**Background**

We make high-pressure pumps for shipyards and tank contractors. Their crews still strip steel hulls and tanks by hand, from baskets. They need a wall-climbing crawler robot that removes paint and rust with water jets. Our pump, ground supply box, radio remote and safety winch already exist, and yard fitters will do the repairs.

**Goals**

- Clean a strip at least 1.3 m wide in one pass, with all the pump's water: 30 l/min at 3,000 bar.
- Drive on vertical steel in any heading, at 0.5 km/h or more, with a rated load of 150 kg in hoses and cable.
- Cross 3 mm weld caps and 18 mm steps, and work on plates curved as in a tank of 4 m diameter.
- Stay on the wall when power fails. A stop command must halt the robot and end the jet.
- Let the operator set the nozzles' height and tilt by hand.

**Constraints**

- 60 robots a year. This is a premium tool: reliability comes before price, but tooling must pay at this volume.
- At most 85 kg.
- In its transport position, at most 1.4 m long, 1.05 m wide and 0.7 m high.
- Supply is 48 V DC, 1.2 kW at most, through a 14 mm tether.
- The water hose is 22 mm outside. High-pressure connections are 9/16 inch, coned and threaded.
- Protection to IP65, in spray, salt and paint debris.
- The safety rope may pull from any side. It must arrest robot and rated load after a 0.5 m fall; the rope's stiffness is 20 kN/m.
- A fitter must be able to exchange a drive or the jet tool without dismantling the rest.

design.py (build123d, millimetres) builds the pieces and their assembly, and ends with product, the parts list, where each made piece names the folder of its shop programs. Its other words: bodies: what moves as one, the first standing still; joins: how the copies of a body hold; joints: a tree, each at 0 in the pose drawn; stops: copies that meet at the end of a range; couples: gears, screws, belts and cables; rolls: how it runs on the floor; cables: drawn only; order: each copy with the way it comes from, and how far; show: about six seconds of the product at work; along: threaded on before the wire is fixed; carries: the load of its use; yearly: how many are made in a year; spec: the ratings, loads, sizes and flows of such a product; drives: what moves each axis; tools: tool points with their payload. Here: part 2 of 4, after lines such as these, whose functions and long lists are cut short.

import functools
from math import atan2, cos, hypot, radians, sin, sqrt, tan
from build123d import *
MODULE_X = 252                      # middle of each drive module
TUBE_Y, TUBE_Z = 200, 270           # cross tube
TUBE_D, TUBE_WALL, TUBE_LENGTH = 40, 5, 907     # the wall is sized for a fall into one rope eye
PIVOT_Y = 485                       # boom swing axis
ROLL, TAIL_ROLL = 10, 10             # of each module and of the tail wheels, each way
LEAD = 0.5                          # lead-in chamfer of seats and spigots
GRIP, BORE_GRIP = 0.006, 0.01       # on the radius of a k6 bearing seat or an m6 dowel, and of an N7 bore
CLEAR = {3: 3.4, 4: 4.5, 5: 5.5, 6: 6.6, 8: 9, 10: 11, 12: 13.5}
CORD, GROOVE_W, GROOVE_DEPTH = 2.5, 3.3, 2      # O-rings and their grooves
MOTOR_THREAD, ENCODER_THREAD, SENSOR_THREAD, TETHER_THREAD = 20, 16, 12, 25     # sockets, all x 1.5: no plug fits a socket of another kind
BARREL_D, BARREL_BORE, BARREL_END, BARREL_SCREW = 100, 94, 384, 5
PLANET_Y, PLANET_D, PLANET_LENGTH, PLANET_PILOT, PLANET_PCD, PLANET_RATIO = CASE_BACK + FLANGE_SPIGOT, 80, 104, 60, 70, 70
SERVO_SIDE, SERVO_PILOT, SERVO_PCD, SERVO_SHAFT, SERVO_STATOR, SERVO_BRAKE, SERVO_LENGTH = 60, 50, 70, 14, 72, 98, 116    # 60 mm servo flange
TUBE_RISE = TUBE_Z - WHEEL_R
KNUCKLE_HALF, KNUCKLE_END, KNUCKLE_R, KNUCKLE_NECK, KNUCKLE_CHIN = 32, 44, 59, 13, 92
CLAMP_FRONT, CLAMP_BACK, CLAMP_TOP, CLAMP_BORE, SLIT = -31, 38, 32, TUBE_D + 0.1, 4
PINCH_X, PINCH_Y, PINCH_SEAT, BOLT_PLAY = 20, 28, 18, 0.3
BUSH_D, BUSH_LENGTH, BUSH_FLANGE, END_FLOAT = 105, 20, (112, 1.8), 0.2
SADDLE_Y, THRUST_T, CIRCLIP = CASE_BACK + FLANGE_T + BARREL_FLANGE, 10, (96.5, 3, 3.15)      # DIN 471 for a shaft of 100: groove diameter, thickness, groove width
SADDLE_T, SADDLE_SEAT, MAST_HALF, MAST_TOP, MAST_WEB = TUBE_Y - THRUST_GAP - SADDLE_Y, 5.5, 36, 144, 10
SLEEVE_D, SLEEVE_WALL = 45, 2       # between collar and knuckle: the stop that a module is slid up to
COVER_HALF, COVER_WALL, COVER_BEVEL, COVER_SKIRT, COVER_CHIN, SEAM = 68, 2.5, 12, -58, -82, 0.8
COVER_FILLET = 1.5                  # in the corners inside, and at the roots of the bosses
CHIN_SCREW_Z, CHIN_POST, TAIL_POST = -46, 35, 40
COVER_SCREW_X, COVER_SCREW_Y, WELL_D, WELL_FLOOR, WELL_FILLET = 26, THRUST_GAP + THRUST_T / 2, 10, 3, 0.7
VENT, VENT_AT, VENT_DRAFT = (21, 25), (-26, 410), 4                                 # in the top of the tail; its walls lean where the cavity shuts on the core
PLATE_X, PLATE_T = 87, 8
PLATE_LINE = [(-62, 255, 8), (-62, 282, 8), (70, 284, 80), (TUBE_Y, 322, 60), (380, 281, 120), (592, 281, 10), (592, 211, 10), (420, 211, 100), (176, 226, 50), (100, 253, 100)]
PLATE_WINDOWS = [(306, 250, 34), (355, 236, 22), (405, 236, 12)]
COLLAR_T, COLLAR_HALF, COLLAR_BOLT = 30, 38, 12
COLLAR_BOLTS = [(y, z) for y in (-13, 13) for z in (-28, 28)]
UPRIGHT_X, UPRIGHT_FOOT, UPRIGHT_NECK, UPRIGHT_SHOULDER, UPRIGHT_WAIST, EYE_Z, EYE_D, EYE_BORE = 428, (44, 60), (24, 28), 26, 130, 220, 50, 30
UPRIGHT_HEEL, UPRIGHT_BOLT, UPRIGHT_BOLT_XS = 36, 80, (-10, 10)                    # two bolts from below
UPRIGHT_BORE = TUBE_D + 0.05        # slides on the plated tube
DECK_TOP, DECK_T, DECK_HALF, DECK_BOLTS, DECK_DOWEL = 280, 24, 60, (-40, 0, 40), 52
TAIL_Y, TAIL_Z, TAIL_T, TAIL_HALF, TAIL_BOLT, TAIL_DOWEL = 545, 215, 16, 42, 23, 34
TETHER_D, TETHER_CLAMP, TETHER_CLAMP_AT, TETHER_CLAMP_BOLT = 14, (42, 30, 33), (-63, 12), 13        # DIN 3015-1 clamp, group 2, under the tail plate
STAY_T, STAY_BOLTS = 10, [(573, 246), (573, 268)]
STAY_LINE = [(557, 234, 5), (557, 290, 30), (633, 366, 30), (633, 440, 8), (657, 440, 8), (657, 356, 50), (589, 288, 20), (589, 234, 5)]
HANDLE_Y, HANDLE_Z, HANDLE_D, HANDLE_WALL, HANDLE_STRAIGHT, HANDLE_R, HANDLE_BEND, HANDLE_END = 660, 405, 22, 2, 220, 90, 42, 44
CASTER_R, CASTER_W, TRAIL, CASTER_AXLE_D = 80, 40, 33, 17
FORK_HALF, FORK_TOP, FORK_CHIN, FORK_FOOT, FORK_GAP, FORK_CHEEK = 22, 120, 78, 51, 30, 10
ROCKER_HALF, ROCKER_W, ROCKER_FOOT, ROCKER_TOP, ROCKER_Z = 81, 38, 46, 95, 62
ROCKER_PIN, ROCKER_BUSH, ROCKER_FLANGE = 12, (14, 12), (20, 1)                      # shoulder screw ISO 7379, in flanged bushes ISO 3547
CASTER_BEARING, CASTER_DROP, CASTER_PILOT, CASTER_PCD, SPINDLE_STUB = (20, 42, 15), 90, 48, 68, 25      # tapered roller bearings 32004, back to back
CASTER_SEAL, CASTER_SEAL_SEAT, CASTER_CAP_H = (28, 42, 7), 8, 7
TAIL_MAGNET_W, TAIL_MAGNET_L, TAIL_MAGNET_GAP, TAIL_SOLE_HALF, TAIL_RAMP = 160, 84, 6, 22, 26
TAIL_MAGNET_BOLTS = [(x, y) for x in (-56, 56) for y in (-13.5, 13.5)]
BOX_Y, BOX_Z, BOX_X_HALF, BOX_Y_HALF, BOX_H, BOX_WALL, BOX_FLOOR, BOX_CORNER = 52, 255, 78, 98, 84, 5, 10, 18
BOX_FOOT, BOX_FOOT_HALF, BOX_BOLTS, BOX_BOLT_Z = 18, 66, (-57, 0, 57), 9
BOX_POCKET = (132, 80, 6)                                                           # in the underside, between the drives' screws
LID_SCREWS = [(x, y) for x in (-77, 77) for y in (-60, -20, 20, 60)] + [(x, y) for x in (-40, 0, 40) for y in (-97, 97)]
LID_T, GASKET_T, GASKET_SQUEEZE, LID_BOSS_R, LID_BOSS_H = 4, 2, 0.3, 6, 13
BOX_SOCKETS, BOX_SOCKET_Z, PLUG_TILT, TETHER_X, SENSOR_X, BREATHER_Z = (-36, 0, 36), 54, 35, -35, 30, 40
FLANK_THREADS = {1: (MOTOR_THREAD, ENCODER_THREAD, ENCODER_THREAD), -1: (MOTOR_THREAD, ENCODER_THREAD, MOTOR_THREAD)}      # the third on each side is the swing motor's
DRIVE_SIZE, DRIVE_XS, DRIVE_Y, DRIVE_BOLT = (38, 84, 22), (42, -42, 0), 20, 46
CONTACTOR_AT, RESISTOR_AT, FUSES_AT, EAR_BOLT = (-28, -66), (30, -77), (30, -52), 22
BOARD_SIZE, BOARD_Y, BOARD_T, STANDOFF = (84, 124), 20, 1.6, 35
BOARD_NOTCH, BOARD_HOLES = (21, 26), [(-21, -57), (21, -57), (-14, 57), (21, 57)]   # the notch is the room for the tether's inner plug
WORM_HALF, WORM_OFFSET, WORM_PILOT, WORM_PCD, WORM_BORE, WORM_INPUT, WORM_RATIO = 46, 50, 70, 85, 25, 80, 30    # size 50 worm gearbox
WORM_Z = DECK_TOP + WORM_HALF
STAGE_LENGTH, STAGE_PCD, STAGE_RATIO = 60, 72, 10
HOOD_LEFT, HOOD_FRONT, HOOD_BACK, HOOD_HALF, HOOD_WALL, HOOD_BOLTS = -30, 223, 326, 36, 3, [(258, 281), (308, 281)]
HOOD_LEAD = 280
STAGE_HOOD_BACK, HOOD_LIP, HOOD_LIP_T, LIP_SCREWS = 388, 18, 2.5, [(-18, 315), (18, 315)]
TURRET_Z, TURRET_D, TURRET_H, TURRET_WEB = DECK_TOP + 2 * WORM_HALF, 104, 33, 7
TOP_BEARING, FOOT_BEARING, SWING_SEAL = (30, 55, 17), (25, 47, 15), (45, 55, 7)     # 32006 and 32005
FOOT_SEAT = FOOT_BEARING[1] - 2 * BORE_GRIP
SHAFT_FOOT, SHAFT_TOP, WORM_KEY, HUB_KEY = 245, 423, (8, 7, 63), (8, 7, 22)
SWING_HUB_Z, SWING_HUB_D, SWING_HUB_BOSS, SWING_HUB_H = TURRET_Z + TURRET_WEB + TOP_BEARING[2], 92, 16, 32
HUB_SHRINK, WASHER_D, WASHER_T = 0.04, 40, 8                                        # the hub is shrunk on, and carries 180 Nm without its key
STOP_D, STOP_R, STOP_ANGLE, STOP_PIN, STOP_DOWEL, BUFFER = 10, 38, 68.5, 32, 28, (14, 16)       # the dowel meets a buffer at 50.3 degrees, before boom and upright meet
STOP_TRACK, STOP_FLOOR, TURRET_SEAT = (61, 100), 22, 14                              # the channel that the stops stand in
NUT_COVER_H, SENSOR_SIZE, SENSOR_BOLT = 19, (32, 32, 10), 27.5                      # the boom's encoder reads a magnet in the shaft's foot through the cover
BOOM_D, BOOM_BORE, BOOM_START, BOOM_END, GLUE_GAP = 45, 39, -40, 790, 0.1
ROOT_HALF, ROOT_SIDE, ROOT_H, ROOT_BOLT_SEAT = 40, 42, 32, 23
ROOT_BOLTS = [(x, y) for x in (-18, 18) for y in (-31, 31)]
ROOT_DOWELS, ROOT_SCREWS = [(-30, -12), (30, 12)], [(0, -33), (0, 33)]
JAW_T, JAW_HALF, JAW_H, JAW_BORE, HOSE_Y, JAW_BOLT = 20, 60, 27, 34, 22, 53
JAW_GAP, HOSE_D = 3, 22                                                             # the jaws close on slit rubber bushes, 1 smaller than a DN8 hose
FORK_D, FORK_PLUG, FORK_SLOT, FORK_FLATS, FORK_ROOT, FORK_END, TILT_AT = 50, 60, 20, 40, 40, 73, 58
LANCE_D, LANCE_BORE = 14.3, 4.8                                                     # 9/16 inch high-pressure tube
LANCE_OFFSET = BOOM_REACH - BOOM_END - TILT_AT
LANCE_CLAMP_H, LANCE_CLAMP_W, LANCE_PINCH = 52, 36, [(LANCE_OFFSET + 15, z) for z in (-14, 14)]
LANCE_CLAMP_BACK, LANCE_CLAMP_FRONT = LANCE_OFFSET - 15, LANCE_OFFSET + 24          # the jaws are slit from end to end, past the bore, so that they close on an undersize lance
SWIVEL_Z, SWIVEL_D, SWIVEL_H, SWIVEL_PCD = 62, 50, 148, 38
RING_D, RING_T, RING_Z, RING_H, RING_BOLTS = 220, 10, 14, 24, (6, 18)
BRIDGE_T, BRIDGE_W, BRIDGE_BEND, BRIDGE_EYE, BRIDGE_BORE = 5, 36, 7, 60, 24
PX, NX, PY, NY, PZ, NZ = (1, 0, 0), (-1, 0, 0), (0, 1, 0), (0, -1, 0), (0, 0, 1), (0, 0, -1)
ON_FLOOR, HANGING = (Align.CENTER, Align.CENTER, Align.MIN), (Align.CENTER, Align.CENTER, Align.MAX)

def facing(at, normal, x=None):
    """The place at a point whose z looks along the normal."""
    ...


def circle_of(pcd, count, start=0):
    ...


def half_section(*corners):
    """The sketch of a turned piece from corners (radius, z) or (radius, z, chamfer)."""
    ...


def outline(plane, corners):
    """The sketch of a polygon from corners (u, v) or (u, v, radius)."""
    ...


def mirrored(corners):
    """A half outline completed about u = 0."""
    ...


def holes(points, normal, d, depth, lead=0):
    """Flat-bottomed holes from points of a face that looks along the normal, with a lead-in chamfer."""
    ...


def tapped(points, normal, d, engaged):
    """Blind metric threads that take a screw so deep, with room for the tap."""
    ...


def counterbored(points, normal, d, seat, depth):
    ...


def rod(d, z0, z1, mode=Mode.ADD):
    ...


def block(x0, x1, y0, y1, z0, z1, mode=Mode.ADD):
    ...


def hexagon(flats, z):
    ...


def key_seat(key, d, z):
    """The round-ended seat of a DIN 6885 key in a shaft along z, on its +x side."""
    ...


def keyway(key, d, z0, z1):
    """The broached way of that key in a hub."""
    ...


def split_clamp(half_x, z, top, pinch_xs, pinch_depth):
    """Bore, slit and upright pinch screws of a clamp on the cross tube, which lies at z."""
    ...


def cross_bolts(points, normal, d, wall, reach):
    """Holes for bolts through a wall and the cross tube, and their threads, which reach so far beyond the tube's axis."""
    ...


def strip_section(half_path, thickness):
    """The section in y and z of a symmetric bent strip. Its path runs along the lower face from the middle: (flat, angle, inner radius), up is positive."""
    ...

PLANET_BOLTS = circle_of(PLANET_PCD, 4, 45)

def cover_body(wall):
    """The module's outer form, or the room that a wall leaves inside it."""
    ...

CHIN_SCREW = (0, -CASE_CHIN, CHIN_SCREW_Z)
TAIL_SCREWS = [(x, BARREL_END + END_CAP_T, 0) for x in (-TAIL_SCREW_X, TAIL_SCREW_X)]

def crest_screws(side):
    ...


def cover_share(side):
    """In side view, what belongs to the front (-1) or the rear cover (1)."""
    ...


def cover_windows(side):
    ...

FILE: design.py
def cover_wells(side):
    """The room for the screws at the crest, and the vent in the tail."""
    with BuildPart() as wells:
        with Locations(*[Vector(foot) + (0, 0, WELL_FLOOR) for foot in crest_screws(side)]):
            Cone(WELL_D / 2, WELL_D / 2 + 0.8, 45, align=ON_FLOOR)
            fillet(wells.edges().filter_by(GeomType.CIRCLE).group_by(Axis.Z)[0], WELL_FILLET)
            Cylinder(CLEAR[5] / 2, WELL_FLOOR, align=HANGING)
        if side > 0:
            with BuildSketch(Plane.XY.offset(TUBE_RISE)):
                with Locations(VENT_AT):
                    RectangleRounded(*VENT, 4)
            extrude(amount=-TUBE_RISE / 4, taper=VENT_DRAFT)
    return wells.part


def cover_moulding(side):
    with BuildPart() as cover:
        add(cover_body(0))
        add(cover_body(COVER_WALL), mode=Mode.SUBTRACT)
        with Locations(*crest_screws(side)):
            Cone(WELL_D / 2 + 2, WELL_D / 2 + 2.8, 45, align=ON_FLOOR)
        add(cover_body(0), mode=Mode.INTERSECT)
        bosses = cover.faces().filter_by(GeomType.CONE).filter_by(lambda face: abs(face.center().X) < MAST_HALF)
        fillet([edge for boss in bosses for edge in boss.edges().filter_by(GeomType.LINE, reverse=True) if edge.center().Z > MAST_TOP + 1], COVER_FILLET)
        extrude(cover_share(side), amount=2 * COVER_HALF, both=True, mode=Mode.INTERSECT)
        extrude(cover_windows(side), amount=2 * COVER_HALF, both=True, mode=Mode.SUBTRACT)
        add(cover_wells(side), mode=Mode.SUBTRACT)
    return cover.part


def make_front_cover():
    with BuildPart() as cover:
        add(cover_moulding(-1))
        holes([CHIN_SCREW], PY, CLEAR[5], 2 * CHIN_POST)
    return cover.part


def make_rear_cover():
    with BuildPart() as cover:
        add(cover_moulding(1))
        holes(TAIL_SCREWS, NY, CLEAR[5], 2 * TAIL_POST)
    return cover.part


# ================================================================ frame
COLLAR_X = PLATE_X + PLATE_T + COLLAR_T / 2
# The tube's holes stand upright, where a rope's pull along the robot bends it least
TUBE_LOCKS = [(side * x, d + BOLT_PLAY) for side in (1, -1) for x, d in ((COLLAR_X, COLLAR_BOLT), (MODULE_X, 10), *((UPRIGHT_X + x, 10) for x in UPRIGHT_BOLT_XS))]
DECK_SCREWS = [(PIVOT_Y + y, DECK_TOP - DECK_T / 2) for y in DECK_BOLTS]
DECK_DOWELS = [(PIVOT_Y + y, DECK_TOP - DECK_T / 2) for y in (-DECK_DOWEL, DECK_DOWEL)]       # take the jet's moment
TAIL_PLATE_SCREWS = [(TAIL_Y + y, TAIL_Z + TAIL_T / 2) for y in (-TAIL_BOLT, TAIL_BOLT)]
TAIL_DOWELS = [(TAIL_Y + y, TAIL_Z + TAIL_T / 2) for y in (-TAIL_DOWEL, TAIL_DOWEL)]          # take the caster's moment at a step
COLLAR_SCREWS = [(TUBE_Y + y, TUBE_Z + z) for y, z in COLLAR_BOLTS]
BOX_SCREWS = [(BOX_Y + y, BOX_Z + BOX_BOLT_Z) for y in BOX_BOLTS]
WORM_BOLTS = circle_of(WORM_PCD, 4, 45)
CASTER_BOLTS = circle_of(CASTER_PCD, 4, 45)
TETHER_CLAMP_SCREWS = [(TETHER_CLAMP_AT[0] + side * TETHER_CLAMP_BOLT, TETHER_CLAMP_AT[1]) for side in (1, -1)]


def make_cross_tube():
    bore, half = TUBE_D / 2 - TUBE_WALL, TUBE_LENGTH / 2
    with BuildPart() as tube:                               # hardened to 38 HRC, ground to h7
        revolve(outline(Plane.XY, mirrored([(half, bore), (half, TUBE_D / 2 - 1), (half - 2, TUBE_D / 2)])), Axis.X)
        for x, d in TUBE_LOCKS:
            holes([(x, 0, TUBE_D / 2)], PZ, d, TUBE_D)
    return tube.part


SLEEVE_X = PLATE_X + PLATE_T + COLLAR_T
SLEEVE_LENGTH = MODULE_X - KNUCKLE_HALF - SLEEVE_X


def make_tube_sleeve():
    with BuildPart() as sleeve:
        rod(SLEEVE_D, 0, SLEEVE_LENGTH)
        rod(SLEEVE_D - 2 * SLEEVE_WALL, 0, SLEEVE_LENGTH, Mode.SUBTRACT)
    return sleeve.part


def make_collar():
    with BuildPart() as collar:
        extrude(outline(Plane.YZ, [(CLAMP_BACK, -COLLAR_HALF, 2), (CLAMP_BACK, COLLAR_HALF, 2), (CLAMP_FRONT, COLLAR_HALF, 20), (CLAMP_FRONT, -COLLAR_HALF, 20)]), amount=COLLAR_T / 2, both=True)
        split_clamp(COLLAR_T / 2, 0, COLLAR_HALF, [0], COLLAR_HALF)
        cross_bolts([(0, 0, COLLAR_HALF)], PZ, COLLAR_BOLT, COLLAR_HALF, COLLAR_HALF)
        holes([(COLLAR_T / 2, y, z) for y, z in COLLAR_BOLTS], PX, 8, COLLAR_T)
    return collar.part


def make_upright():
    (foot_x, foot_y), (neck_x, neck_y) = [(x / 2, y / 2) for x, y in (UPRIGHT_FOOT, UPRIGHT_NECK)]
    with BuildPart() as upright:
        with BuildSketch(Plane.YZ) as face:
            Polygon(*mirrored([(foot_y - 8, -UPRIGHT_HEEL), (foot_y, 8 - UPRIGHT_HEEL), (foot_y, 20), (neck_y, UPRIGHT_WAIST), (neck_y, EYE_Z)]), align=None)
            with Locations((0, EYE_Z)):
                Circle(EYE_D / 2)
            fillet(face.vertices().filter_by_position(Axis.Y, UPRIGHT_WAIST - 1, EYE_Z - 1), 12)
        extrude(amount=foot_x, both=True)
        extrude(outline(Plane.XZ, mirrored([(foot_x, -UPRIGHT_HEEL), (foot_x, UPRIGHT_SHOULDER), (neck_x, UPRIGHT_WAIST), (neck_x, EYE_Z + EYE_D)])), amount=foot_y, both=True, mode=Mode.INTERSECT)
        cross_bolts([(x, 0, -UPRIGHT_HEEL) for x in UPRIGHT_BOLT_XS], NZ, 10, UPRIGHT_HEEL, UPRIGHT_BOLT - UPRIGHT_HEEL)
        for side in (1, -1):
            holes([(side * foot_x, 0, 0)], (side, 0, 0), UPRIGHT_BORE, foot_x, 1)
            holes([(side * neck_x, 0, EYE_Z)], (side, 0, 0), EYE_BORE, neck_x, 1.5)
    return upright.part


def make_side_plate():
    with BuildPart() as plate:
        extrude(outline(Plane.XY, PLATE_LINE), amount=PLATE_T, dir=PZ)
        for points, d in (([(TUBE_Y, TUBE_Z)], TUBE_D + 0.6), (DECK_SCREWS + TAIL_PLATE_SCREWS + COLLAR_SCREWS + STAY_BOLTS, CLEAR[8]), (BOX_SCREWS, CLEAR[5]), (HOOD_BOLTS, CLEAR[4]),
                          (DECK_DOWELS + TAIL_DOWELS, 6.1), *(([(y, z)], d) for y, z, d in PLATE_WINDOWS)):
            holes([(u, v, PLATE_T) for u, v in points], PZ, d, PLATE_T)
    return plate.part


def make_deck():
    with BuildPart() as deck:
        Box(2 * PLATE_X, 2 * DECK_HALF, DECK_T, align=HANGING)
        holes([(0, 0, 0)], PZ, WORM_PILOT + 0.05, 3, LEAD)
        holes([(0, 0, 0)], PZ, FOOT_BEARING[1] - 6, DECK_T)
        holes([(0, 0, -DECK_T)], NZ, FOOT_SEAT, FOOT_BEARING[2], LEAD)
        holes([(x, y, 0) for x, y in WORM_BOLTS], PZ, CLEAR[8], DECK_T)
        with BuildSketch(Plane.XY.offset(-DECK_T)):
            with GridLocations(136, 40, 2, 2):
                RectangleRounded(24, 24, 9)
        extrude(amount=DECK_T - 5, mode=Mode.SUBTRACT)
        for side in (1, -1):
            tapped([(side * PLATE_X, y, -DECK_T / 2) for y in DECK_BOLTS], (side, 0, 0), 8, 17)
            holes([(side * PLATE_X, y, -DECK_T / 2) for y in (-DECK_DOWEL, DECK_DOWEL)], (side, 0, 0), 6, 14)
    return deck.part


def make_tail_plate():
    with BuildPart() as plate:
        Box(2 * PLATE_X, 2 * TAIL_HALF, TAIL_T, align=ON_FLOOR)
        holes([(0, 0, 0)], NZ, CASTER_PILOT + 0.05, TAIL_T, LEAD)
        holes([(x, y, 0) for x, y in CASTER_BOLTS + TETHER_CLAMP_SCREWS], NZ, 6, TAIL_T)
        holes([(0, 0, TAIL_T)], PZ, CASTER_PILOT + 0.05, 1, LEAD)
        for side in (1, -1):
            tapped([(side * PLATE_X, y, TAIL_T / 2) for y in (-TAIL_BOLT, TAIL_BOLT)], (side, 0, 0), 8, 17)
            holes([(side * PLATE_X, y, TAIL_T / 2) for y in (-TAIL_DOWEL, TAIL_DOWEL)], (side, 0, 0), 6, 14)
    return plate.part


def make_handle_stay():
    with BuildPart() as stay:
        extrude(outline(Plane.XY, STAY_LINE), amount=STAY_T, dir=PZ)
        holes([(HANDLE_Y, HANDLE_Z, STAY_T)], PZ, HANDLE_D + 0.2, STAY_T)
        holes([(y, z, STAY_T) for y, z in STAY_BOLTS], PZ, 8, STAY_T)
        holes([(HANDLE_Y, HANDLE_Z, STAY_T / 2)], PX, 5, 30)
    return stay.part


STAY_X = PLATE_X - STAY_T / 2
HANDLE_WAY = (cos(radians(HANDLE_BEND)), -sin(radians(HANDLE_BEND)), 0)
HANDLE_TIP = (HANDLE_STRAIGHT / 2 + HANDLE_R * sin(radians(HANDLE_BEND)) + HANDLE_END * HANDLE_WAY[0], HANDLE_R * (cos(radians(HANDLE_BEND)) - 1) + HANDLE_END * HANDLE_WAY[1], 0)


def make_handle_bar():
    corner = HANDLE_STRAIGHT / 2 + HANDLE_R * tan(radians(HANDLE_BEND / 2))
    with BuildPart() as bar:
        with BuildLine() as path:
            FilletPolyline(HANDLE_TIP, (corner, 0), (-corner, 0), (-HANDLE_TIP[0], HANDLE_TIP[1]), radius=HANDLE_R)
        with BuildSketch(Plane(HANDLE_TIP, z_dir=HANDLE_WAY)):
            Circle(HANDLE_D / 2)
            Circle(HANDLE_D / 2 - HANDLE_WALL, mode=Mode.SUBTRACT)
        sweep(path=path.wire())
        holes([(x, HANDLE_D / 2, 0) for x in (-STAY_X, STAY_X)], PY, CLEAR[5], HANDLE_D)
    return bar.part


# ================================================================ tail caster
def make_caster_housing():
    seat, width, pilot = CASTER_BEARING[1] / 2 - BORE_GRIP, CASTER_BEARING[2], CASTER_PILOT / 2
    floor = CASTER_SEAL_SEAT + width - CASTER_DROP
    with BuildPart() as housing:
        revolve(half_section((seat, -CASTER_DROP, LEAD), (26, -CASTER_DROP, 1), (26, -10), (41, -10, LEAD), (41, 0), (pilot, 0), (pilot, 3, LEAD), (seat, 3, LEAD),
                             (seat, 3 - width), (seat - 2.5, 3 - width), (seat - 2.5, floor), (seat, floor)), Axis.Z)
        holes([(x, y, 0) for x, y in CASTER_BOLTS], PZ, CLEAR[6], 10)
    return housing.part


SPINDLE_COLLAR, SPINDLE_TOP = TAIL_Z - CASTER_DROP + CASTER_SEAL_SEAT - FORK_TOP, TAIL_Z + 3 - FORK_TOP
CASTER_SPACER = SPINDLE_TOP - SPINDLE_COLLAR - 2 * CASTER_BEARING[2]


def make_caster_spindle():
    r, track = CASTER_BEARING[0] / 2 - 0.014, CASTER_SEAL[0] / 2
    with BuildPart() as spindle:                            # a sliding fit: its screw clamps the inner rings and the spacer against the collar
        revolve(half_section((0, -SPINDLE_STUB), (r, -SPINDLE_STUB, LEAD), (r, 0), (track, 0), (track, SPINDLE_COLLAR, 1.5), (r, SPINDLE_COLLAR), (r, SPINDLE_TOP - 0.5, LEAD), (0, SPINDLE_TOP - 0.5)), Axis.Z)
        tapped([(0, 0, SPINDLE_TOP - 0.5)], PZ, 8, 14)
        tapped([(0, 0, -SPINDLE_STUB)], NZ, 8, 12)
    return spindle.part


def make_caster_spacer():
    bore = CASTER_BEARING[0] / 2 + 0.5
    with BuildPart() as spacer:                             # faced at assembly to leave the bearings 0.02 to 0.06 of end float, so the screw's force passes by the rollers
        revolve(half_section((bore, 0, LEAD), (bore + 2, 0), (bore + 2, CASTER_SPACER), (bore, CASTER_SPACER, LEAD)), Axis.Z)
    return spacer.part


FORK_ROOF = ROCKER_Z + (ROCKER_TOP - ROCKER_Z + FORK_HALF * sin(radians(TAIL_ROLL))) / cos(radians(TAIL_ROLL))      # the rocker's top meets its edges
ROCKER_WAIST = FORK_GAP / 2 - ROCKER_FLANGE[1] - END_FLOAT


def make_caster_fork():
    front, back = TRAIL - FORK_GAP / 2, TRAIL + FORK_GAP / 2
    with BuildPart() as fork:
        extrude(outline(Plane.YZ, [(-22, FORK_CHIN, 6), (front - FORK_CHEEK, FORK_CHIN, 8.2), (front - FORK_CHEEK, FORK_FOOT), (back + FORK_CHEEK, FORK_FOOT), (back + FORK_CHEEK, FORK_TOP - 10, 8),
                                   (TRAIL, FORK_TOP, 8), (-22, FORK_TOP, 6)]), amount=FORK_HALF, both=True)
        block(-FORK_HALF, FORK_HALF, front, back, FORK_FOOT, FORK_ROOF, Mode.SUBTRACT)
        holes([(0, 0, FORK_TOP)], PZ, CASTER_BEARING[0], SPINDLE_STUB + 1, LEAD)
        counterbored([(0, 0, FORK_CHIN - 10)], NZ, 8, 13, 30)
        holes([(0, back + FORK_CHEEK, ROCKER_Z)], PY, ROCKER_PIN, FORK_CHEEK, LEAD)
        holes([(0, front, ROCKER_Z)], PY, 10, FORK_CHEEK)
    return fork.part


def make_tail_rocker():
    """About the point of the wall under the tail axle's middle. It keeps both tail wheels down, and the magnet level, where the wall twists."""
    side = [(ROCKER_HALF, ROCKER_W / 2), (FORK_HALF + 20, ROCKER_W / 2), (FORK_HALF + 8, ROCKER_WAIST, 10)]
    with BuildPart() as rocker:
        extrude(outline(Plane.XY.offset(ROCKER_FOOT), mirrored([(x, -y, *rest) for x, y, *rest in reversed(side)] + side)), amount=ROCKER_TOP - ROCKER_FOOT, dir=PZ)
        for sense in (1, -1):
            holes([(sense * ROCKER_HALF, 0, CASTER_R)], (sense, 0, 0), CASTER_AXLE_D, ROCKER_HALF, LEAD)
            holes([(0, sense * ROCKER_WAIST, ROCKER_Z)], (0, sense, 0), ROCKER_BUSH[0], ROCKER_WAIST, LEAD)
        holes([(x, y, ROCKER_TOP) for x, y in TAIL_MAGNET_BOLTS], PZ, CLEAR[5], ROCKER_TOP - ROCKER_FOOT)
    return rocker.part


CASTER_END = ROCKER_HALF + CASTER_W + 2


def make_caster_axle():
    r, end = CASTER_AXLE_D / 2 - 0.022, CASTER_END - 0.5
    with BuildPart() as axle:
        revolve(half_section((0, -end), (r, -end, LEAD), (r, end, LEAD), (0, end)), Axis.Z)
        for side in (1, -1):
            tapped([(0, 0, side * end)], (0, 0, side), 8, 14)
    return axle.part


# ================================================================ control box
DRIVE_SCREWS = [(x, DRIVE_Y + y) for x in DRIVE_XS for y in (-DRIVE_BOLT, DRIVE_BOLT)]
EAR_SCREWS = [(x + dx, y) for x, y in (CONTACTOR_AT, RESISTOR_AT, FUSES_AT) for dx in (-EAR_BOLT, EAR_BOLT)]
STANDOFFS = [(x, BOARD_Y + y) for x, y in BOARD_HOLES]
BOARD_X, BOARD_BACK = BOARD_SIZE[0] / 2, BOARD_SIZE[1] / 2
NOTCH_X, NOTCH_Y = BOARD_NOTCH[0] - BOARD_X, BOARD_BACK - BOARD_NOTCH[1]
BOARD_OUTLINE = [(-BOARD_X, -BOARD_BACK), (BOARD_X, -BOARD_BACK), (BOARD_X, BOARD_BACK), (NOTCH_X, BOARD_BACK), (NOTCH_X, NOTCH_Y + 2), (NOTCH_X - 2, NOTCH_Y), (-BOARD_X, NOTCH_Y)]


def box_outline(inset=0, radius=11):
    x, y, corner = BOX_X_HALF - inset, BOX_Y_HALF - inset, BOX_CORNER - inset * 0.6
    return outline(Plane.XY, mirrored([(x - corner, -y, radius), (x, corner - y, radius), (x, y - corner, radius), (x - corner, y, radius)]))


@functools.cache
def box_rim():
    """The box's outline with a boss at each lid screw."""
    with BuildSketch() as rim:
        add(box_outline())
        with Locations(*LID_SCREWS):
            Circle(LID_BOSS_R)
        fillet([v for v in rim.vertices() if any(abs(hypot(v.X - x, v.Y - y) - LID_BOSS_R) < 0.01 and (abs(abs(v.X) - BOX_X_HALF) < 0.01 or abs(abs(v.Y) - BOX_Y_HALF) < 0.01) for x, y in LID_SCREWS)], 4.5)
    return rim.sketch


def make_control_box():
    with BuildPart() as box:
        extrude(box_outline(), amount=BOX_H, dir=PZ)
        extrude(Pos(0, 0, BOX_H) * box_rim(), amount=LID_BOSS_H, dir=NZ)
        block(-PLATE_X, PLATE_X, -BOX_FOOT_HALF, BOX_FOOT_HALF, 0, BOX_FOOT)
        extrude(Pos(0, 0, BOX_FLOOR) * box_outline(BOX_WALL), amount=BOX_H, dir=PZ, mode=Mode.SUBTRACT)
        with BuildSketch():
            with Locations((0, DRIVE_Y)):
                RectangleRounded(*BOX_POCKET[:2], 11)
        extrude(amount=BOX_POCKET[2], mode=Mode.SUBTRACT)
        tapped([(x, y, BOX_H) for x, y in LID_SCREWS], PZ, 4, 7)
        tapped([(x, y, BOX_FLOOR) for x, y in DRIVE_SCREWS + EAR_SCREWS + STANDOFFS], PZ, 3, 5)
        for side in (1, -1):
            tapped([(side * PLATE_X, y, BOX_BOLT_Z) for y in BOX_BOLTS], (side, 0, 0), 5, 8)
            for y, d in zip(BOX_SOCKETS, FLANK_THREADS[side]):
                holes([(side * BOX_X_HALF, y, BOX_SOCKET_Z)], (side, 0, 0), d, BOX_WALL)
        for x, d in ((TETHER_X, TETHER_THREAD + 1), (SENSOR_X, SENSOR_THREAD)):
            holes([(x, BOX_Y_HALF, BOX_SOCKET_Z)], PY, d, BOX_WALL)
        holes([(0, -BOX_Y_HALF, BREATHER_Z)], NY, SENSOR_THREAD, BOX_WALL)
    return box.part


def make_box_gasket():
    with BuildPart() as gasket:
        extrude(box_rim(), amount=GASKET_T, dir=PZ)
        extrude(box_outline(BOX_WALL + 1), amount=GASKET_T, dir=PZ, mode=Mode.SUBTRACT)
        holes([(x, y, GASKET_T) for x, y in LID_SCREWS], PZ, CLEAR[4], GASKET_T)
    return gasket.part


def make_box_lid():
    with BuildPart() as lid:
        extrude(box_rim(), amount=LID_T, dir=PZ)
        holes([(x, y, LID_T) for x, y in LID_SCREWS], PZ, CLEAR[4], LID_T)
    return lid.part


def make_controller_board():
    with BuildPart() as board:
        with BuildSketch():
            Polygon(*BOARD_OUTLINE, align=None)
            with Locations(*BOARD_HOLES):
                Circle(1.6, mode=Mode.SUBTRACT)
        extrude(amount=BOARD_T)
    return board.part


# ================================================================ swing drive
def make_motor_hood():
    """About the swing motor's axis; open underneath for the leads."""
    left, right, front, back = HOOD_LEFT - WORM_OFFSET, PLATE_X - WORM_OFFSET, HOOD_FRONT, HOOD_BACK
    with BuildPart() as hood:
        block(left, right, front, back, -HOOD_HALF + 3, HOOD_HALF)
        chamfer(hood.faces().sort_by(Axis.Z)[-1].edges(), 4)
        block(left + HOOD_WALL, right - 6, front + HOOD_WALL, back - HOOD_WALL, -HOOD_HALF, HOOD_HALF - HOOD_WALL - 1, Mode.SUBTRACT)
        block(-SERVO_SIDE / 2 - 1, SERVO_SIDE / 2 + 1, back - HOOD_WALL, back, -HOOD_HALF, SERVO_SIDE / 2 + 1, Mode.SUBTRACT)
        block(right - 6, right, HOOD_BOLTS[0][0] - 10, HOOD_BOLTS[1][0] + 10, HOOD_BOLTS[0][1] - WORM_Z - 9, -HOOD_HALF + 3)
        holes([(right, y, z - WORM_Z) for y, z in HOOD_BOLTS], PX, 5, 6)
        block(-6, 6, front, front + HOOD_WALL, -HOOD_HALF, 6, Mode.SUBTRACT)                                     # ways for the leads
        block(left, left + HOOD_WALL, HOOD_LEAD - 7, HOOD_LEAD + 7, -HOOD_HALF, 7, Mode.SUBTRACT)
        block(left + 14, right - 14, front + 14, back - 22, HOOD_HALF - 0.6, HOOD_HALF, Mode.SUBTRACT)           # recess for the rating plate
        holes([(x, y, HOOD_HALF) for x, y in LIP_SCREWS], PZ, 4, HOOD_WALL + 1)
    return hood.part


def make_stage_hood():
    """Over the planetary stage; its lip lies on the motor hood."""
    inside, seam = SERVO_SIDE / 2 + 1, HOOD_BACK + SEAM
    outside = inside + HOOD_WALL
    with BuildPart() as hood:
        extrude(outline(Plane.XZ.offset(-seam), mirrored([(outside, -inside), (outside, outside, 4)])), amount=STAGE_HOOD_BACK - seam, dir=PY)
        block(-inside, inside, HOOD_BACK - HOOD_LIP, seam + HOOD_WALL, HOOD_HALF, HOOD_HALF + HOOD_LIP_T)
        block(-inside, inside, seam, seam + HOOD_WALL, 0, HOOD_HALF)
        block(-inside, inside, seam, STAGE_HOOD_BACK, -inside, inside, Mode.SUBTRACT)
        holes([(x, y, HOOD_HALF) for x, y in LIP_SCREWS], NZ, CLEAR[3], HOOD_LIP_T)
    return hood.part


STOP_PINS = [(side * STOP_R * sin(radians(STOP_ANGLE)), STOP_R * cos(radians(STOP_ANGLE))) for side in (1, -1)]


def make_turret():
    seat, pilot = TOP_BEARING[1] / 2 - BORE_GRIP, WORM_PILOT / 2 + 0.025
    with BuildPart() as turret:
        revolve(half_section((pilot, 0, LEAD), (TURRET_D / 2, 0), (TURRET_D / 2, TURRET_H, 1), (seat, TURRET_H, LEAD), (seat, TURRET_WEB), (seat - 3.5, TURRET_WEB), (seat - 3.5, 3), (pilot, 3)), Axis.Z)
        with BuildSketch(Plane.XY.offset(STOP_FLOOR)):
            Circle(STOP_TRACK[1] / 2)
            Circle(STOP_TRACK[0] / 2, mode=Mode.SUBTRACT)
        extrude(amount=TURRET_H, mode=Mode.SUBTRACT)
        counterbored([(x, y, STOP_FLOOR) for x, y in WORM_BOLTS], PZ, 8, STOP_FLOOR - TURRET_SEAT, STOP_FLOOR)
        holes([(x, y, STOP_FLOOR) for x, y in STOP_PINS], PZ, STOP_D, STOP_PIN - BUFFER[1] + 1)
        holes([(0, TURRET_D / 2, STOP_FLOOR + 2.6)], PY, 5, 5)          # drain
    return turret.part


HUB_KEY_Z, SHAFT_THREAD = SWING_HUB_Z + 14, DECK_TOP - DECK_T + 1

def make_swing_shaft():
    r, top, collar = WORM_BORE / 2, TOP_BEARING[0] / 2 + GRIP, TURRET_Z + TURRET_WEB
    with BuildPart() as shaft:                              # M25 x 1.5 at the foot, for a KM5 locknut
        revolve(half_section((0, SHAFT_FOOT), (r, SHAFT_FOOT, 1.2), (r, SHAFT_THREAD), (r - 1.2, SHAFT_THREAD), (r - 1.2, SHAFT_THREAD + 3), (r, SHAFT_THREAD + 3), (r, collar - 4),
                             (18, collar - 4), (18, collar), (top, collar), (top, SHAFT_TOP, 1), (0, SHAFT_TOP)), Axis.Z)
        extrude(key_seat(WORM_KEY, WORM_BORE, WORM_Z), amount=10, mode=Mode.SUBTRACT)
        extrude(key_seat(HUB_KEY, TOP_BEARING[0], HUB_KEY_Z), amount=10, mode=Mode.SUBTRACT)
        tapped([(0, 0, SHAFT_TOP)], PZ, 10, 21)
        tapped([(0, 0, SHAFT_FOOT)], NZ, 6, 8)
    return shaft.part


def make_swing_hub():
    bore, boss = (TOP_BEARING[0] - HUB_SHRINK) / 2, SWING_SEAL[0] / 2
    with BuildPart() as hub:                                # tool mount: four M10 and two dowels
        revolve(half_section((bore, 0, LEAD), (boss, 0, 1), (boss, SWING_HUB_BOSS), (SWING_HUB_D / 2, SWING_HUB_BOSS, LEAD), (SWING_HUB_D / 2, SWING_HUB_H, LEAD),
                             (WASHER_D / 2 + 0.05, SWING_HUB_H, LEAD), (WASHER_D / 2 + 0.05, SWING_HUB_H - 4), (bore, SWING_HUB_H - 4)), Axis.Z)
        keyway(HUB_KEY, TOP_BEARING[0], 0, SWING_HUB_H)
        holes([(x, y, SWING_HUB_H) for x, y in ROOT_BOLTS], PZ, 10, SWING_HUB_H - SWING_HUB_BOSS)
        holes([(x, y, SWING_HUB_H) for x, y in ROOT_DOWELS], PZ, 6, 10)
        holes([(-STOP_R, 0, SWING_HUB_BOSS)], NZ, STOP_D, 12)
    return hub.part


def make_end_washer():
    with BuildPart() as washer:                             # countersunk for ISO 10642 M10
        revolve(half_section((CLEAR[10] / 2, 0), (WASHER_D / 2, 0, LEAD), (WASHER_D / 2, WASHER_T, LEAD), (11.2, WASHER_T), (CLEAR[10] / 2, WASHER_T - 11.2 + CLEAR[10] / 2)), Axis.Z)
    return washer.part


def make_nut_cover():
    with BuildPart() as cover:
        revolve(half_section((0, -NUT_COVER_H), (32, -NUT_COVER_H, 1), (32, -6), (TURRET_D / 2, -6, LEAD), (TURRET_D / 2, 0), (23, 0, LEAD), (23, 3 - NUT_COVER_H), (0, 3 - NUT_COVER_H)), Axis.Z)
        holes([(x, y, 0) for x, y in WORM_BOLTS], PZ, CLEAR[8], 6)
        tapped([(side * SENSOR_BOLT, 0, -NUT_COVER_H) for side in (1, -1)], NZ, 3, 5)
    return cover.part


# ================================================================ boom
def root_half():
    """The section of one half of the boom's root clamp, standing on its split."""
    with BuildSketch(Plane.YZ) as half:
        Polygon(*mirrored([(ROOT_SIDE, 0.5), (ROOT_SIDE, ROOT_H - 2), (ROOT_SIDE - 2, ROOT_H)]), align=None)
        Circle(BOOM_D / 2, mode=Mode.SUBTRACT)
    return half.sketch


def make_boom_saddle():
    with BuildPart() as saddle:
        extrude(Rot(180, 0, 0) * root_half(), amount=ROOT_HALF, both=True)
        holes([(x, y, -ROOT_H) for x, y in ROOT_BOLTS], NZ, CLEAR[10], ROOT_H)
        holes([(x, y, -ROOT_H) for x, y in ROOT_DOWELS], NZ, 6.05, 6)
        holes([(x, y, -ROOT_H) for x, y in ROOT_SCREWS], NZ, 6, ROOT_H)
        holes([(0, 0, -ROOT_H)], NZ, WASHER_D + 0.2, WASHER_T - 3, LEAD)
    return saddle.part


def make_boom_cap():
    with BuildPart() as cap:
        extrude(root_half(), amount=ROOT_HALF, both=True)
        counterbored([(x, y, ROOT_H) for x, y in ROOT_BOLTS], PZ, 10, ROOT_H - ROOT_BOLT_SEAT, ROOT_H)
        counterbored([(x, y, ROOT_H) for x, y in ROOT_SCREWS], PZ, 6, ROOT_H - ROOT_BOLT_SEAT, ROOT_H)
        tapped([(0, y, ROOT_H) for y in (-HOSE_Y, HOSE_Y)], PZ, 5, 8)
    return cap.part


def jaw_section():
    """One jaw of the hose clamp, standing on its split."""
    with BuildSketch(Plane.YZ) as jaw:
        add(outline(Plane.XY, mirrored([(JAW_HALF, JAW_GAP / 2), (JAW_HALF, 14, 2), (JAW_BOLT - 10, 14, 5.5), (JAW_BOLT - 18, JAW_H, 8)])))
        with Locations((-HOSE_Y, 0), (HOSE_Y, 0)):
            Circle(JAW_BORE / 2, mode=Mode.SUBTRACT)
    return jaw.sketch


def make_lower_jaw():
    with BuildPart() as jaw:
        extrude(Rot(180, 0, 0) * jaw_section(), amount=JAW_T / 2, both=True)
        holes([(0, y, 0) for y in (-JAW_BOLT, JAW_BOLT)], PZ, 6, JAW_H)
        counterbored([(0, y, 0) for y in (-HOSE_Y, HOSE_Y)], PZ, 5, JAW_H - 4, JAW_H)
    return jaw.part


def make_upper_jaw():
    with BuildPart() as jaw:
        extrude(jaw_section(), amount=JAW_T / 2, both=True)
        holes([(0, y, 0) for y in (-JAW_BOLT, JAW_BOLT)], NZ, CLEAR[6], JAW_H)
    return jaw.part


def make_hose_bush():
    half, bore, seat = JAW_T / 2 + 0.2, (HOSE_D - 1) / 2, JAW_BORE / 2 + 0.2
    with BuildPart() as bush:
        revolve(half_section((bore, -half - 2, 1), (seat + 2, -half - 2), (seat + 2, -half), (seat, -half), (seat, half), (seat + 2, half), (seat + 2, half + 2), (bore, half + 2, 1)), Axis.Z)
        block(0, JAW_BORE, -1, 1, -JAW_T, JAW_T, Mode.SUBTRACT)
    return bush.part


def make_boom_tube():
    with BuildPart() as tube:
        rod(BOOM_D, 0, BOOM_END - BOOM_START)
        rod(BOOM_BORE, 0, BOOM_END - BOOM_START, Mode.SUBTRACT)
    return tube.part


def make_root_plug():
    r, length = BOOM_BORE / 2 - GLUE_GAP, 2 * ROOT_HALF
    with BuildPart() as plug:                               # bears the clamp inside the carbon tube
        revolve(half_section((0, -4), (BOOM_D / 2, -4, 1), (BOOM_D / 2, 0), (r, 0), (r, length, 1), (12.5, length, LEAD), (12.5, 6), (0, 6)), Axis.Z)
    return plug.part


def make_tip_fork():
    r = BOOM_BORE / 2 - GLUE_GAP
    with BuildPart() as fork:
        revolve(half_section((0, -10), (12.5, -10), (12.5, -FORK_PLUG, LEAD), (r, -FORK_PLUG, 1), (r, 0), (BOOM_D / 2, 0), (FORK_D / 2, 20), (FORK_D / 2, FORK_END, 2), (0, FORK_END)), Axis.Z)
        for y0, y1 in ((-FORK_D, -FORK_FLATS / 2), (-FORK_SLOT / 2, FORK_SLOT / 2), (FORK_FLATS / 2, FORK_D)):
            block(-FORK_D, FORK_D, y0, y1, FORK_ROOT, FORK_END, Mode.SUBTRACT)
        holes([(0, FORK_D, TILT_AT)], PY, 10.2, 2 * FORK_D)
    return fork.part


def make_lance_clamp():
    back, front, half = LANCE_CLAMP_BACK, LANCE_CLAMP_FRONT, LANCE_CLAMP_H / 2
    heel = FORK_ROOT - TILT_AT                              # lies on the floor of the fork's slot
    with BuildPart() as clamp:
        extrude(outline(Plane.XZ, [(heel, -12), (heel, -21, 2), (back, -half), (front, -half, 4), (front, half, 4), (back, half), (-13, 14, 12)]), amount=LANCE_CLAMP_W / 2, both=True)
        for y0, y1 in ((-LANCE_CLAMP_W, 0.02 - FORK_SLOT / 2), (FORK_SLOT / 2 - 0.02, LANCE_CLAMP_W)):
            block(-20, back, y0, y1, -half, half, Mode.SUBTRACT)
        holes([(0, LANCE_CLAMP_W, 0)], PY, 10.2, 2 * LANCE_CLAMP_W)
        holes([(LANCE_OFFSET, 0, half)], PZ, LANCE_D + 0.05, LANCE_CLAMP_H, LEAD)
        block(back, front, -SLIT / 2, SLIT / 2, -half, half, Mode.SUBTRACT)
        holes([(x, LANCE_CLAMP_W / 2, z) for x, z in LANCE_PINCH], PY, CLEAR[6], LANCE_CLAMP_W / 2)
        holes([(x, 0, z) for x, z in LANCE_PINCH], PY, 6, LANCE_CLAMP_W / 2)
    return clamp.part


# ================================================================ jet guard
SWIVEL_BOLTS = circle_of(SWIVEL_PCD, 4, 45)
BRIDGE_PATH = [(RING_D / 2 - BRIDGE_BEND, -90, BRIDGE_BEND), (SWIVEL_Z - BRIDGE_T - BRIDGE_BEND - RING_Z, 0, 0)]


def make_guard_ring():
    with BuildPart() as ring:
        rod(RING_D, 0, RING_H)
        rod(RING_D - 2 * RING_T, 0, RING_H, Mode.SUBTRACT)
        holes([(0, RING_D / 2, z) for z in RING_BOLTS], PY, 5, RING_D)
    return ring.part


def make_guard_bridge():
    with BuildPart() as bridge:
        extrude(strip_section(BRIDGE_PATH, BRIDGE_T), amount=BRIDGE_W / 2, both=True)
        rod(BRIDGE_EYE, 0, BRIDGE_T)
        rod(BRIDGE_BORE, 0, BRIDGE_T, Mode.SUBTRACT)
        holes([(x, y, BRIDGE_T) for x, y in SWIVEL_BOLTS], PZ, CLEAR[5], BRIDGE_T)
        holes([(0, RING_D, RING_Z + z - SWIVEL_Z + BRIDGE_T) for z in RING_BOLTS], PY, CLEAR[5], 2 * RING_D)
    return bridge.part


# ================================================================ standard parts
@functools.cache
def cap_screw(d, length):
    head, key = {3: (5.5, 2.5), 4: (7, 3), 5: (8.5, 4), 6: (10, 5), 8: (13, 6), 10: (16, 8), 12: (18, 10)}[d]
    with BuildPart() as screw:
        revolve(half_section((0, -length), (d / 2, -length, min(0.12 * d, 0.6)), (d / 2, 0), (head / 2, 0), (head / 2, d, d / 10), (0, d)), Axis.Z)
        extrude(hexagon(key, d), amount=-0.55 * d, mode=Mode.SUBTRACT)
    return screw.part


@functools.cache
def button_screw(d, length):
    head, key = {3: (5.7, 2), 4: (7.6, 2.5), 5: (9.5, 3), 6: (10.5, 4), 8: (14, 5), 10: (17.5, 6)}[d]
    with BuildPart() as screw:
        revolve(half_section((0, -length), (d / 2, -length, min(0.1 * d, 0.6)), (d / 2, 0), (head / 2, 0), (head / 2, 0.08 * d), (0.43 * head, 0.25 * d), (0.22 * head, 0.55 * d), (0, 0.55 * d)), Axis.Z)
        extrude(hexagon(key, 0.55 * d), amount=-0.33 * d, mode=Mode.SUBTRACT)
    return screw.part


def set_screw(d, length):
    with BuildPart() as screw:
        revolve(half_section((0, -length), (d / 2, -length, 0.6), (d / 2, 0), (0, 0)), Axis.Z)
        extrude(hexagon(d / 2, 0), amount=-0.6 * d, mode=Mode.SUBTRACT)
    return screw.part


SHOULDER, SHOULDER_THREAD = FORK_GAP + FORK_CHEEK, 16


def make_rocker_pin():
    r = ROCKER_PIN / 2 - 0.015
    with BuildPart() as screw:
        revolve(half_section((0, -SHOULDER - SHOULDER_THREAD), (5, -SHOULDER - SHOULDER_THREAD, 0.6), (5, -SHOULDER), (r, -SHOULDER), (r, 0), (9, 0), (9, 9, 1), (0, 9)), Axis.Z)
        extrude(hexagon(6, 9), amount=-5, mode=Mode.SUBTRACT)
    return screw.part


def make_rocker_bush():
    (outside, length), (rim, thick) = ROCKER_BUSH, ROCKER_FLANGE
    with BuildPart() as bush:
        rod(outside + 0.08, thick - length, 0)
        rod(rim, 0, thick)
        rod(ROCKER_PIN + 0.05, -length, thick, Mode.SUBTRACT)
    return bush.part


def make_circlip():
    with BuildPart() as clip:
        with BuildSketch():
            with Locations((0, 2)):
                Circle(CIRCLIP[0] / 2 + 7)
            with Locations((0, -CIRCLIP[0] / 2 - 4)):
                RectangleRounded(26, 11, 3)
            with Locations(*[(x, -CIRCLIP[0] / 2 - 5) for x in (-8, 8)]):
                Circle(1.75, mode=Mode.SUBTRACT)
            Circle(CIRCLIP[0] / 2, mode=Mode.SUBTRACT)
            Rectangle(6, BARREL_D, align=(Align.CENTER, Align.MAX), mode=Mode.SUBTRACT)
        extrude(amount=CIRCLIP[1])
    return clip.part


def countersunk_screw(d, length):
    with BuildPart() as screw:
        revolve(half_section((0, -length), (d / 2, -length, 0.6), (d / 2, -0.62 * d), (1.12 * d, 0), (0, 0)), Axis.Z)
        extrude(hexagon(0.6 * d, 0), amount=-0.4 * d, mode=Mode.SUBTRACT)
    return screw.part


def wing_screw(d, length):
    with BuildPart() as screw:
        revolve(half_section((0, -length), (d / 2, -length, 0.6), (d / 2, 0), (d, 0), (d, 4), (0.7 * d, 6), (0.7 * d, 44), (0, 44)), Axis.Z)
        extrude(outline(Plane.XZ, mirrored([(4, 36), (16, 46, 3), (13, 55, 3), (3, 44)])), amount=1.5, both=True)
    return screw.part


def make_deck_knob():
    with BuildPart() as knob:
        revolve(half_section((0, -25), (4, -25, 0.6), (4, 0), (8, 0), (8, 22), (16, 28), (16, 40, 2), (0, 40)), Axis.Z)
        with PolarLocations(20, 6):
            Cylinder(6, 40, align=ON_FLOOR, mode=Mode.SUBTRACT)
    return knob.part


def lock_nut(d, flats, height):
    with BuildPart() as nut:
        extrude(hexagon(flats, 0), amount=0.75 * height)
        rod(0.92 * flats, 0, height)
        rod(d, 0, height, Mode.SUBTRACT)
    return nut.part


def make_shaft_nut():
    with BuildPart() as nut:                                # KM5, M25 x 1.5
        revolve(half_section((12.5, 0), (16, 0), (19, 2), (19, 7), (12.5, 7)), Axis.Z)
        with PolarLocations(19, 4):
            Box(4, 5, 14, mode=Mode.SUBTRACT)
    return nut.part


@functools.cache
def ring(bore, outside, width):
    with BuildPart() as part:
        rod(outside, 0, width)
        rod(bore, 0, width, Mode.SUBTRACT)
    return part.part


def dowel(d, length):
    with BuildPart() as pin:
        revolve(half_section((0, 0), (d / 2, 0, d / 10), (d / 2, length, d / 10), (0, length)), Axis.Z)
    return pin.part


def parallel_key(key):
    with BuildPart() as part:
        with BuildSketch(Plane.YZ):
            SlotOverall(key[2] - 0.2, key[0], rotation=90)
        extrude(amount=key[1])
    return part.part


def o_ring(bore):
    with BuildPart() as part:
        Torus((bore + CORD) / 2, CORD / 2)
    return part.part


def bearing_ring(size, outer, kind="ball"):
    """One ring of a ball, needle or tapered bearing; the outer one has the balls or rollers. A tapered one has the cone's wide end at the top."""
    bore, outside, width = size[0] / 2, size[1] / 2, size[2]
    low, high = (bore + (outside - bore) * share + 0.05 * outer for share in ((0.45, 0.72) if kind == "tapered" else (0.32, 0.32)))
    groove = [(low, 0.3 * width), (low - 1, 0.4 * width), (low - 1, 0.6 * width), (low, 0.7 * width)] if kind == "ball" else []
    face = outside if outer else bore
    with BuildPart() as part:
        revolve(half_section((low, 0), *groove, (high, width), (face, width, 0.6), (face, 0, 0.6)), Axis.Z)
    return part.part


def lip_seal(size):
    bore, outside, width = size[0] / 2, size[1] / 2, size[2]
    with BuildPart() as seal:
        revolve(half_section((outside, 0, 0.5), (outside, width), (bore - 0.15, width), (bore - 0.15, width - 0.8), (bore + 1, width - 2), (bore - 0.15, 2), (bore + 1, 1), (bore + 2, 1),
                             (bore + 2, width - 2), (outside - 1.5, width - 2), (outside - 1.5, 0)), Axis.Z)
    return seal.part


def tube_plug(outside, bore):
    with BuildPart() as plug:
        revolve(half_section((0, 0), (bore / 2 - 2, 0), (bore / 2 - 2, -10), (bore / 2 + 0.3, -10, 1), (bore / 2 + 0.3, 0), (outside / 2, 0), (outside / 2, 4, 2), (0, 4)), Axis.Z)
    return plug.part


def insert(d, length):
    with BuildPart() as bush:
        rod(d + 1, -length, 0)
        rod(d, -length, 0, Mode.SUBTRACT)
    return bush.part


def standoff(d, flats, height):
    with BuildPart() as post:
        extrude(hexagon(flats, 0), amount=height)
        rod(d, -d - 2, 0)
        rod(d, height - 2 * d - 2, height, Mode.SUBTRACT)
    return post.part


# ================================================================ bought units; motors and gearboxes have their output face at z = 0 and their shaft toward -z
SERVO_BOLTS = circle_of(SERVO_PCD, 4, 45)
STAGE_BOLTS = circle_of(STAGE_PCD, 4)


def servo_section(z):
    with BuildSketch(Plane.XY.offset(z)) as section:
        Rectangle(SERVO_SIDE, SERVO_SIDE)
        chamfer(section.vertices(), 18)
    return section.sketch


def make_servo_stator():
    with BuildPart() as stator:
        extrude(outline(Plane.XY, mirrored([(SERVO_SIDE / 2, -SERVO_SIDE / 2, 4), (SERVO_SIDE / 2, SERVO_SIDE / 2, 4)])), amount=7, dir=PZ)
        extrude(servo_section(7), amount=SERVO_STATOR - 7)
        rod(SERVO_PILOT - 0.04, -3, 0)
        rod(SERVO_SHAFT + 0.1, -3, SERVO_STATOR, Mode.SUBTRACT)
        rod(31, 13, SERVO_STATOR - 9, Mode.SUBTRACT)
        holes([(x, y, 7) for x, y in SERVO_BOLTS], PZ, CLEAR[5], 7)
    return stator.part


def make_servo_brake():
    with BuildPart() as brake:
        extrude(servo_section(SERVO_STATOR), amount=SERVO_BRAKE - SERVO_STATOR)
        rod(SERVO_SHAFT + 0.1, SERVO_STATOR, SERVO_BRAKE, Mode.SUBTRACT)
        rod(45, SERVO_STATOR + 3, SERVO_STATOR + 7, Mode.SUBTRACT)
    return brake.part


def make_servo_encoder():
    with BuildPart() as encoder:
        revolve(half_section((20, SERVO_BRAKE), (27, SERVO_BRAKE), (27, SERVO_LENGTH, 2), (0, SERVO_LENGTH), (0, SERVO_BRAKE + 7), (20, SERVO_BRAKE + 7)), Axis.Z)
    return encoder.part


def make_servo_rotor():
    with BuildPart() as rotor:
        rod(SERVO_SHAFT, -30, SERVO_BRAKE + 5)
        rod(30, 13.2, SERVO_STATOR - 9.2)
        rod(44, SERVO_STATOR + 3.5, SERVO_STATOR + 6.5)     # brake disc
        rod(34, SERVO_BRAKE + 3, SERVO_BRAKE + 5)           # code disc
        block(0, SERVO_SHAFT / 2 + 2, -2.5, 2.5, -28, -10)
    return rotor.part


def planetary_room(length, shaft):
    """The hollows of a planetary gearbox and its servo flange."""
    rod(shaft + 0.1, -3, 12, Mode.SUBTRACT)
    rod(44, 12, length - 32, Mode.SUBTRACT)
    rod(28.1, length - 32, length, Mode.SUBTRACT)
    rod(SERVO_PILOT, length - 4, length, Mode.SUBTRACT)
    tapped([(x, y, length) for x, y in SERVO_BOLTS], PZ, 5, 9)


def make_planetary_case():
    with BuildPart() as case:
        rod(PLANET_D, 0, PLANET_LENGTH)
        rod(PLANET_PILOT, -3, 0)
        planetary_room(PLANET_LENGTH, 20)
        tapped([(x, y, 0) for x, y in PLANET_BOLTS], NZ, 6, 10)
    return case.part


def make_stage_case():
    with BuildPart() as case:
        rod(84, 0, 7)
        extrude(outline(Plane.XY.offset(7), mirrored([(SERVO_SIDE / 2, -SERVO_SIDE / 2, 4), (SERVO_SIDE / 2, SERVO_SIDE / 2, 4)])), amount=STAGE_LENGTH - 7, dir=PZ)
        rod(SERVO_PILOT - 0.04, -3, 0)
        planetary_room(STAGE_LENGTH, SERVO_SHAFT)
        holes([(x, y, 7) for x, y in STAGE_BOLTS], PZ, CLEAR[5], 7)
    return case.part


def planetary_output(length, shaft, reach, key, key_height):
    with BuildPart() as output:
        rod(shaft, -reach, 12.2)
        rod(43, 12.2, length - 36)                          # planet carrier
        rod(12.2, 15, length - 36, Mode.SUBTRACT)
        block(0, shaft / 2 + key_height, -key / 2, key / 2, 2 - reach, -10)
    return output.part


def planetary_input(length):
    with BuildPart() as sun:
        rod(12, 15.2, length - 35.8)                        # sun gears
        rod(40, length - 35.8, length - 32.2)
        rod(28, length - 32.2, length - 6)
        rod(SERVO_SHAFT, length - 31, length, Mode.SUBTRACT)
        block(0, SERVO_SHAFT / 2 + 2.3, -2.5, 2.5, length - 31, length, Mode.SUBTRACT)
    return sun.part


def make_worm_case():
    """About its output axis, at the height of the worm."""
    with BuildPart() as case:
        extrude(outline(Plane.XY, [(-58, -58, 14), (84, -58, 6), (84, 58, 6), (-58, 58, 14)]), amount=WORM_HALF - 4, both=True)
        rod(TURRET_D, -WORM_HALF, WORM_HALF)
        rod(WORM_PILOT, -WORM_HALF - 2.5, WORM_HALF + 2.5)
        with Locations(facing((WORM_OFFSET, -58, 0), NY)):
            Cylinder(28, WORM_INPUT - 58, align=ON_FLOOR)
        with Locations(facing((WORM_OFFSET, 10 - WORM_INPUT, 0), NY)):
            Cylinder(42, 10, align=ON_FLOOR)
        for x in (84, -58):                                 # pockets between the flanks' ribs
            with Locations((x, 0, 0)):
                with Locations(*[(0, y, z) for y in (-28, 0, 28) for z in (-27, 0, 27)]):
                    Box(8, 23, 22, mode=Mode.SUBTRACT)
        for x in (58, 66, 74):
            block(x, x + 4, -48, 48, WORM_HALF - 8, WORM_HALF, Mode.SUBTRACT)
        holes([(84, y, z) for y in (-48, 48) for z in (-32, 32)], PX, 8.5, 10)
        rod(40.1, -60, 60, Mode.SUBTRACT)
        rod(79, -12.2, 12.2, Mode.SUBTRACT)
        holes([(WORM_OFFSET, -WORM_INPUT, 0)], NY, 22.1, WORM_INPUT + 45)
        holes([(WORM_OFFSET, -WORM_INPUT, 0)], NY, SERVO_PILOT, 4)
        holes([(WORM_OFFSET, -50, 0)], NY, 34, 8.4)
        holes([(WORM_OFFSET + x, -WORM_INPUT, z) for x, z in STAGE_BOLTS], NY, 5, 10)
        for side in (1, -1):
            tapped([(x, y, side * WORM_HALF) for x, y in WORM_BOLTS], (0, 0, side), 8, 11)
    return case.part


def make_worm_wheel():
    with BuildPart() as wheel:
        rod(40, -WORM_HALF - 2, WORM_HALF + 2)
        rod(77, -12, 12)
        rod(WORM_BORE + 0.03, -60, 60, Mode.SUBTRACT)
        keyway(WORM_KEY, WORM_BORE, -60, 60)
    return wheel.part


def make_worm():
    with BuildPart() as worm:
        rod(22, -WORM_INPUT - 44, -6)
        rod(33, 41.8 - WORM_INPUT, 49.8 - WORM_INPUT)       # thrust bearing
        rod(SERVO_SHAFT, -31, 0, Mode.SUBTRACT)
        block(0, SERVO_SHAFT / 2 + 2.3, -2.5, 2.5, -31, 0, Mode.SUBTRACT)
    return worm.part


def make_caster_wheel():
    side = [(14.1, 8), (11.55, 8), (11.55, 0), (20, 0), (20, 13), (CASTER_R - 16, 13), (CASTER_R - 16, 0), (CASTER_R, 0, 3)]
    with BuildPart() as wheel:
        revolve(half_section(*((r, 1 + z, *rest) for r, z, *rest in side), *((r, 1 + CASTER_W - z, *rest) for r, z, *rest in reversed(side))), Axis.Z)
    return wheel.part


def make_caster_race():
    with BuildPart() as race:
        rod(23, 0, CASTER_W + 2)
        rod(28, 9.1, CASTER_W - 7.1)
        rod(CASTER_AXLE_D, 0, CASTER_W + 2, Mode.SUBTRACT)
    return race.part


def make_tail_magnet():
    half, sole = TAIL_MAGNET_L / 2, TAIL_MAGNET_GAP - ROCKER_FOOT
    with BuildPart() as magnet:                             # its can clears a weld cap, and its ramps lie inside the wheels' circle
        extrude(outline(Plane.YZ, mirrored([(TAIL_SOLE_HALF, sole, 6), (half, sole + (half - TAIL_SOLE_HALF) * tan(radians(TAIL_RAMP)), 3), (half, 0)])), amount=TAIL_MAGNET_W / 2, both=True)
        tapped([(x, y, 0) for x, y in TAIL_MAGNET_BOLTS], PZ, 5, 6)
    return magnet.part


def make_caster_cap():
    r = CASTER_PILOT / 2 + 0.4                              # over the ribs of its rubber rim
    with BuildPart() as cap:
        revolve(half_section((0, 0), (r, 0), (r, -CASTER_CAP_H, LEAD), (r - 2, -CASTER_CAP_H), (r - 2, -1.5), (0, -1.5)), Axis.Z)
    return cap.part


def make_tether_clamp():
    with BuildPart() as half:                               # one half, standing on its split
        Box(*TETHER_CLAMP[:2], TETHER_CLAMP[2] / 2, align=ON_FLOOR)
        holes([(0, TETHER_CLAMP[1] / 2, 0)], PY, TETHER_D, TETHER_CLAMP[1])
        holes([(side * TETHER_CLAMP_BOLT, 0, 0) for side in (1, -1)], NZ, CLEAR[6], TETHER_CLAMP[2])
    return half.part


SOCKET_NECK, TETHER_NECK, LEAD_PLUG = 8, 10, 8


def panel_socket(thread, flats, neck=SOCKET_NECK):
    with BuildPart() as socket:
        rod(thread, -neck, 0)
        extrude(hexagon(flats, 0), amount=3)
        rod(thread - 2, 3, 11)
        rod(thread - 6, 5, 11, Mode.SUBTRACT)
        block(thread / 2 - 4, thread / 2 - 2.5, -0.75, 0.75, 5, 10)      # polarising key
        rod(thread - 6, -neck, 4 - neck, Mode.SUBTRACT)                  # the keyed header for the inner lead's plug
        block(thread / 2 - 4, thread / 2 - 2.5, -0.75, 0.75, -neck, 4 - neck)
    return socket.part


def make_socket_nut():
    with BuildPart() as nut:
        extrude(hexagon(30, 0), amount=3.5)
        rod(TETHER_THREAD, 0, 3.5, Mode.SUBTRACT)
    return nut.part


def lead_plug(thread, neck=SOCKET_NECK):
    """The plug of an inner lead, in the back of a socket."""
    with BuildPart() as plug:
        rod(thread - 6, -neck, 4 - neck)
        block(thread / 2 - 4.1, thread / 2, -0.85, 0.85, -neck, 0, Mode.SUBTRACT)
        rod(thread - 4, -neck - LEAD_PLUG, -neck)
    return plug.part


def make_breather():
    with BuildPart() as breather:
        rod(SENSOR_THREAD, -6, 0)
        extrude(hexagon(16, 0), amount=3)
        rod(14, 3, 6)
        chamfer(breather.faces().sort_by(Axis.Z)[-1].edges(), 1)
    return breather.part


PLUG_AXIS, PLUG_REACH = 20, 24
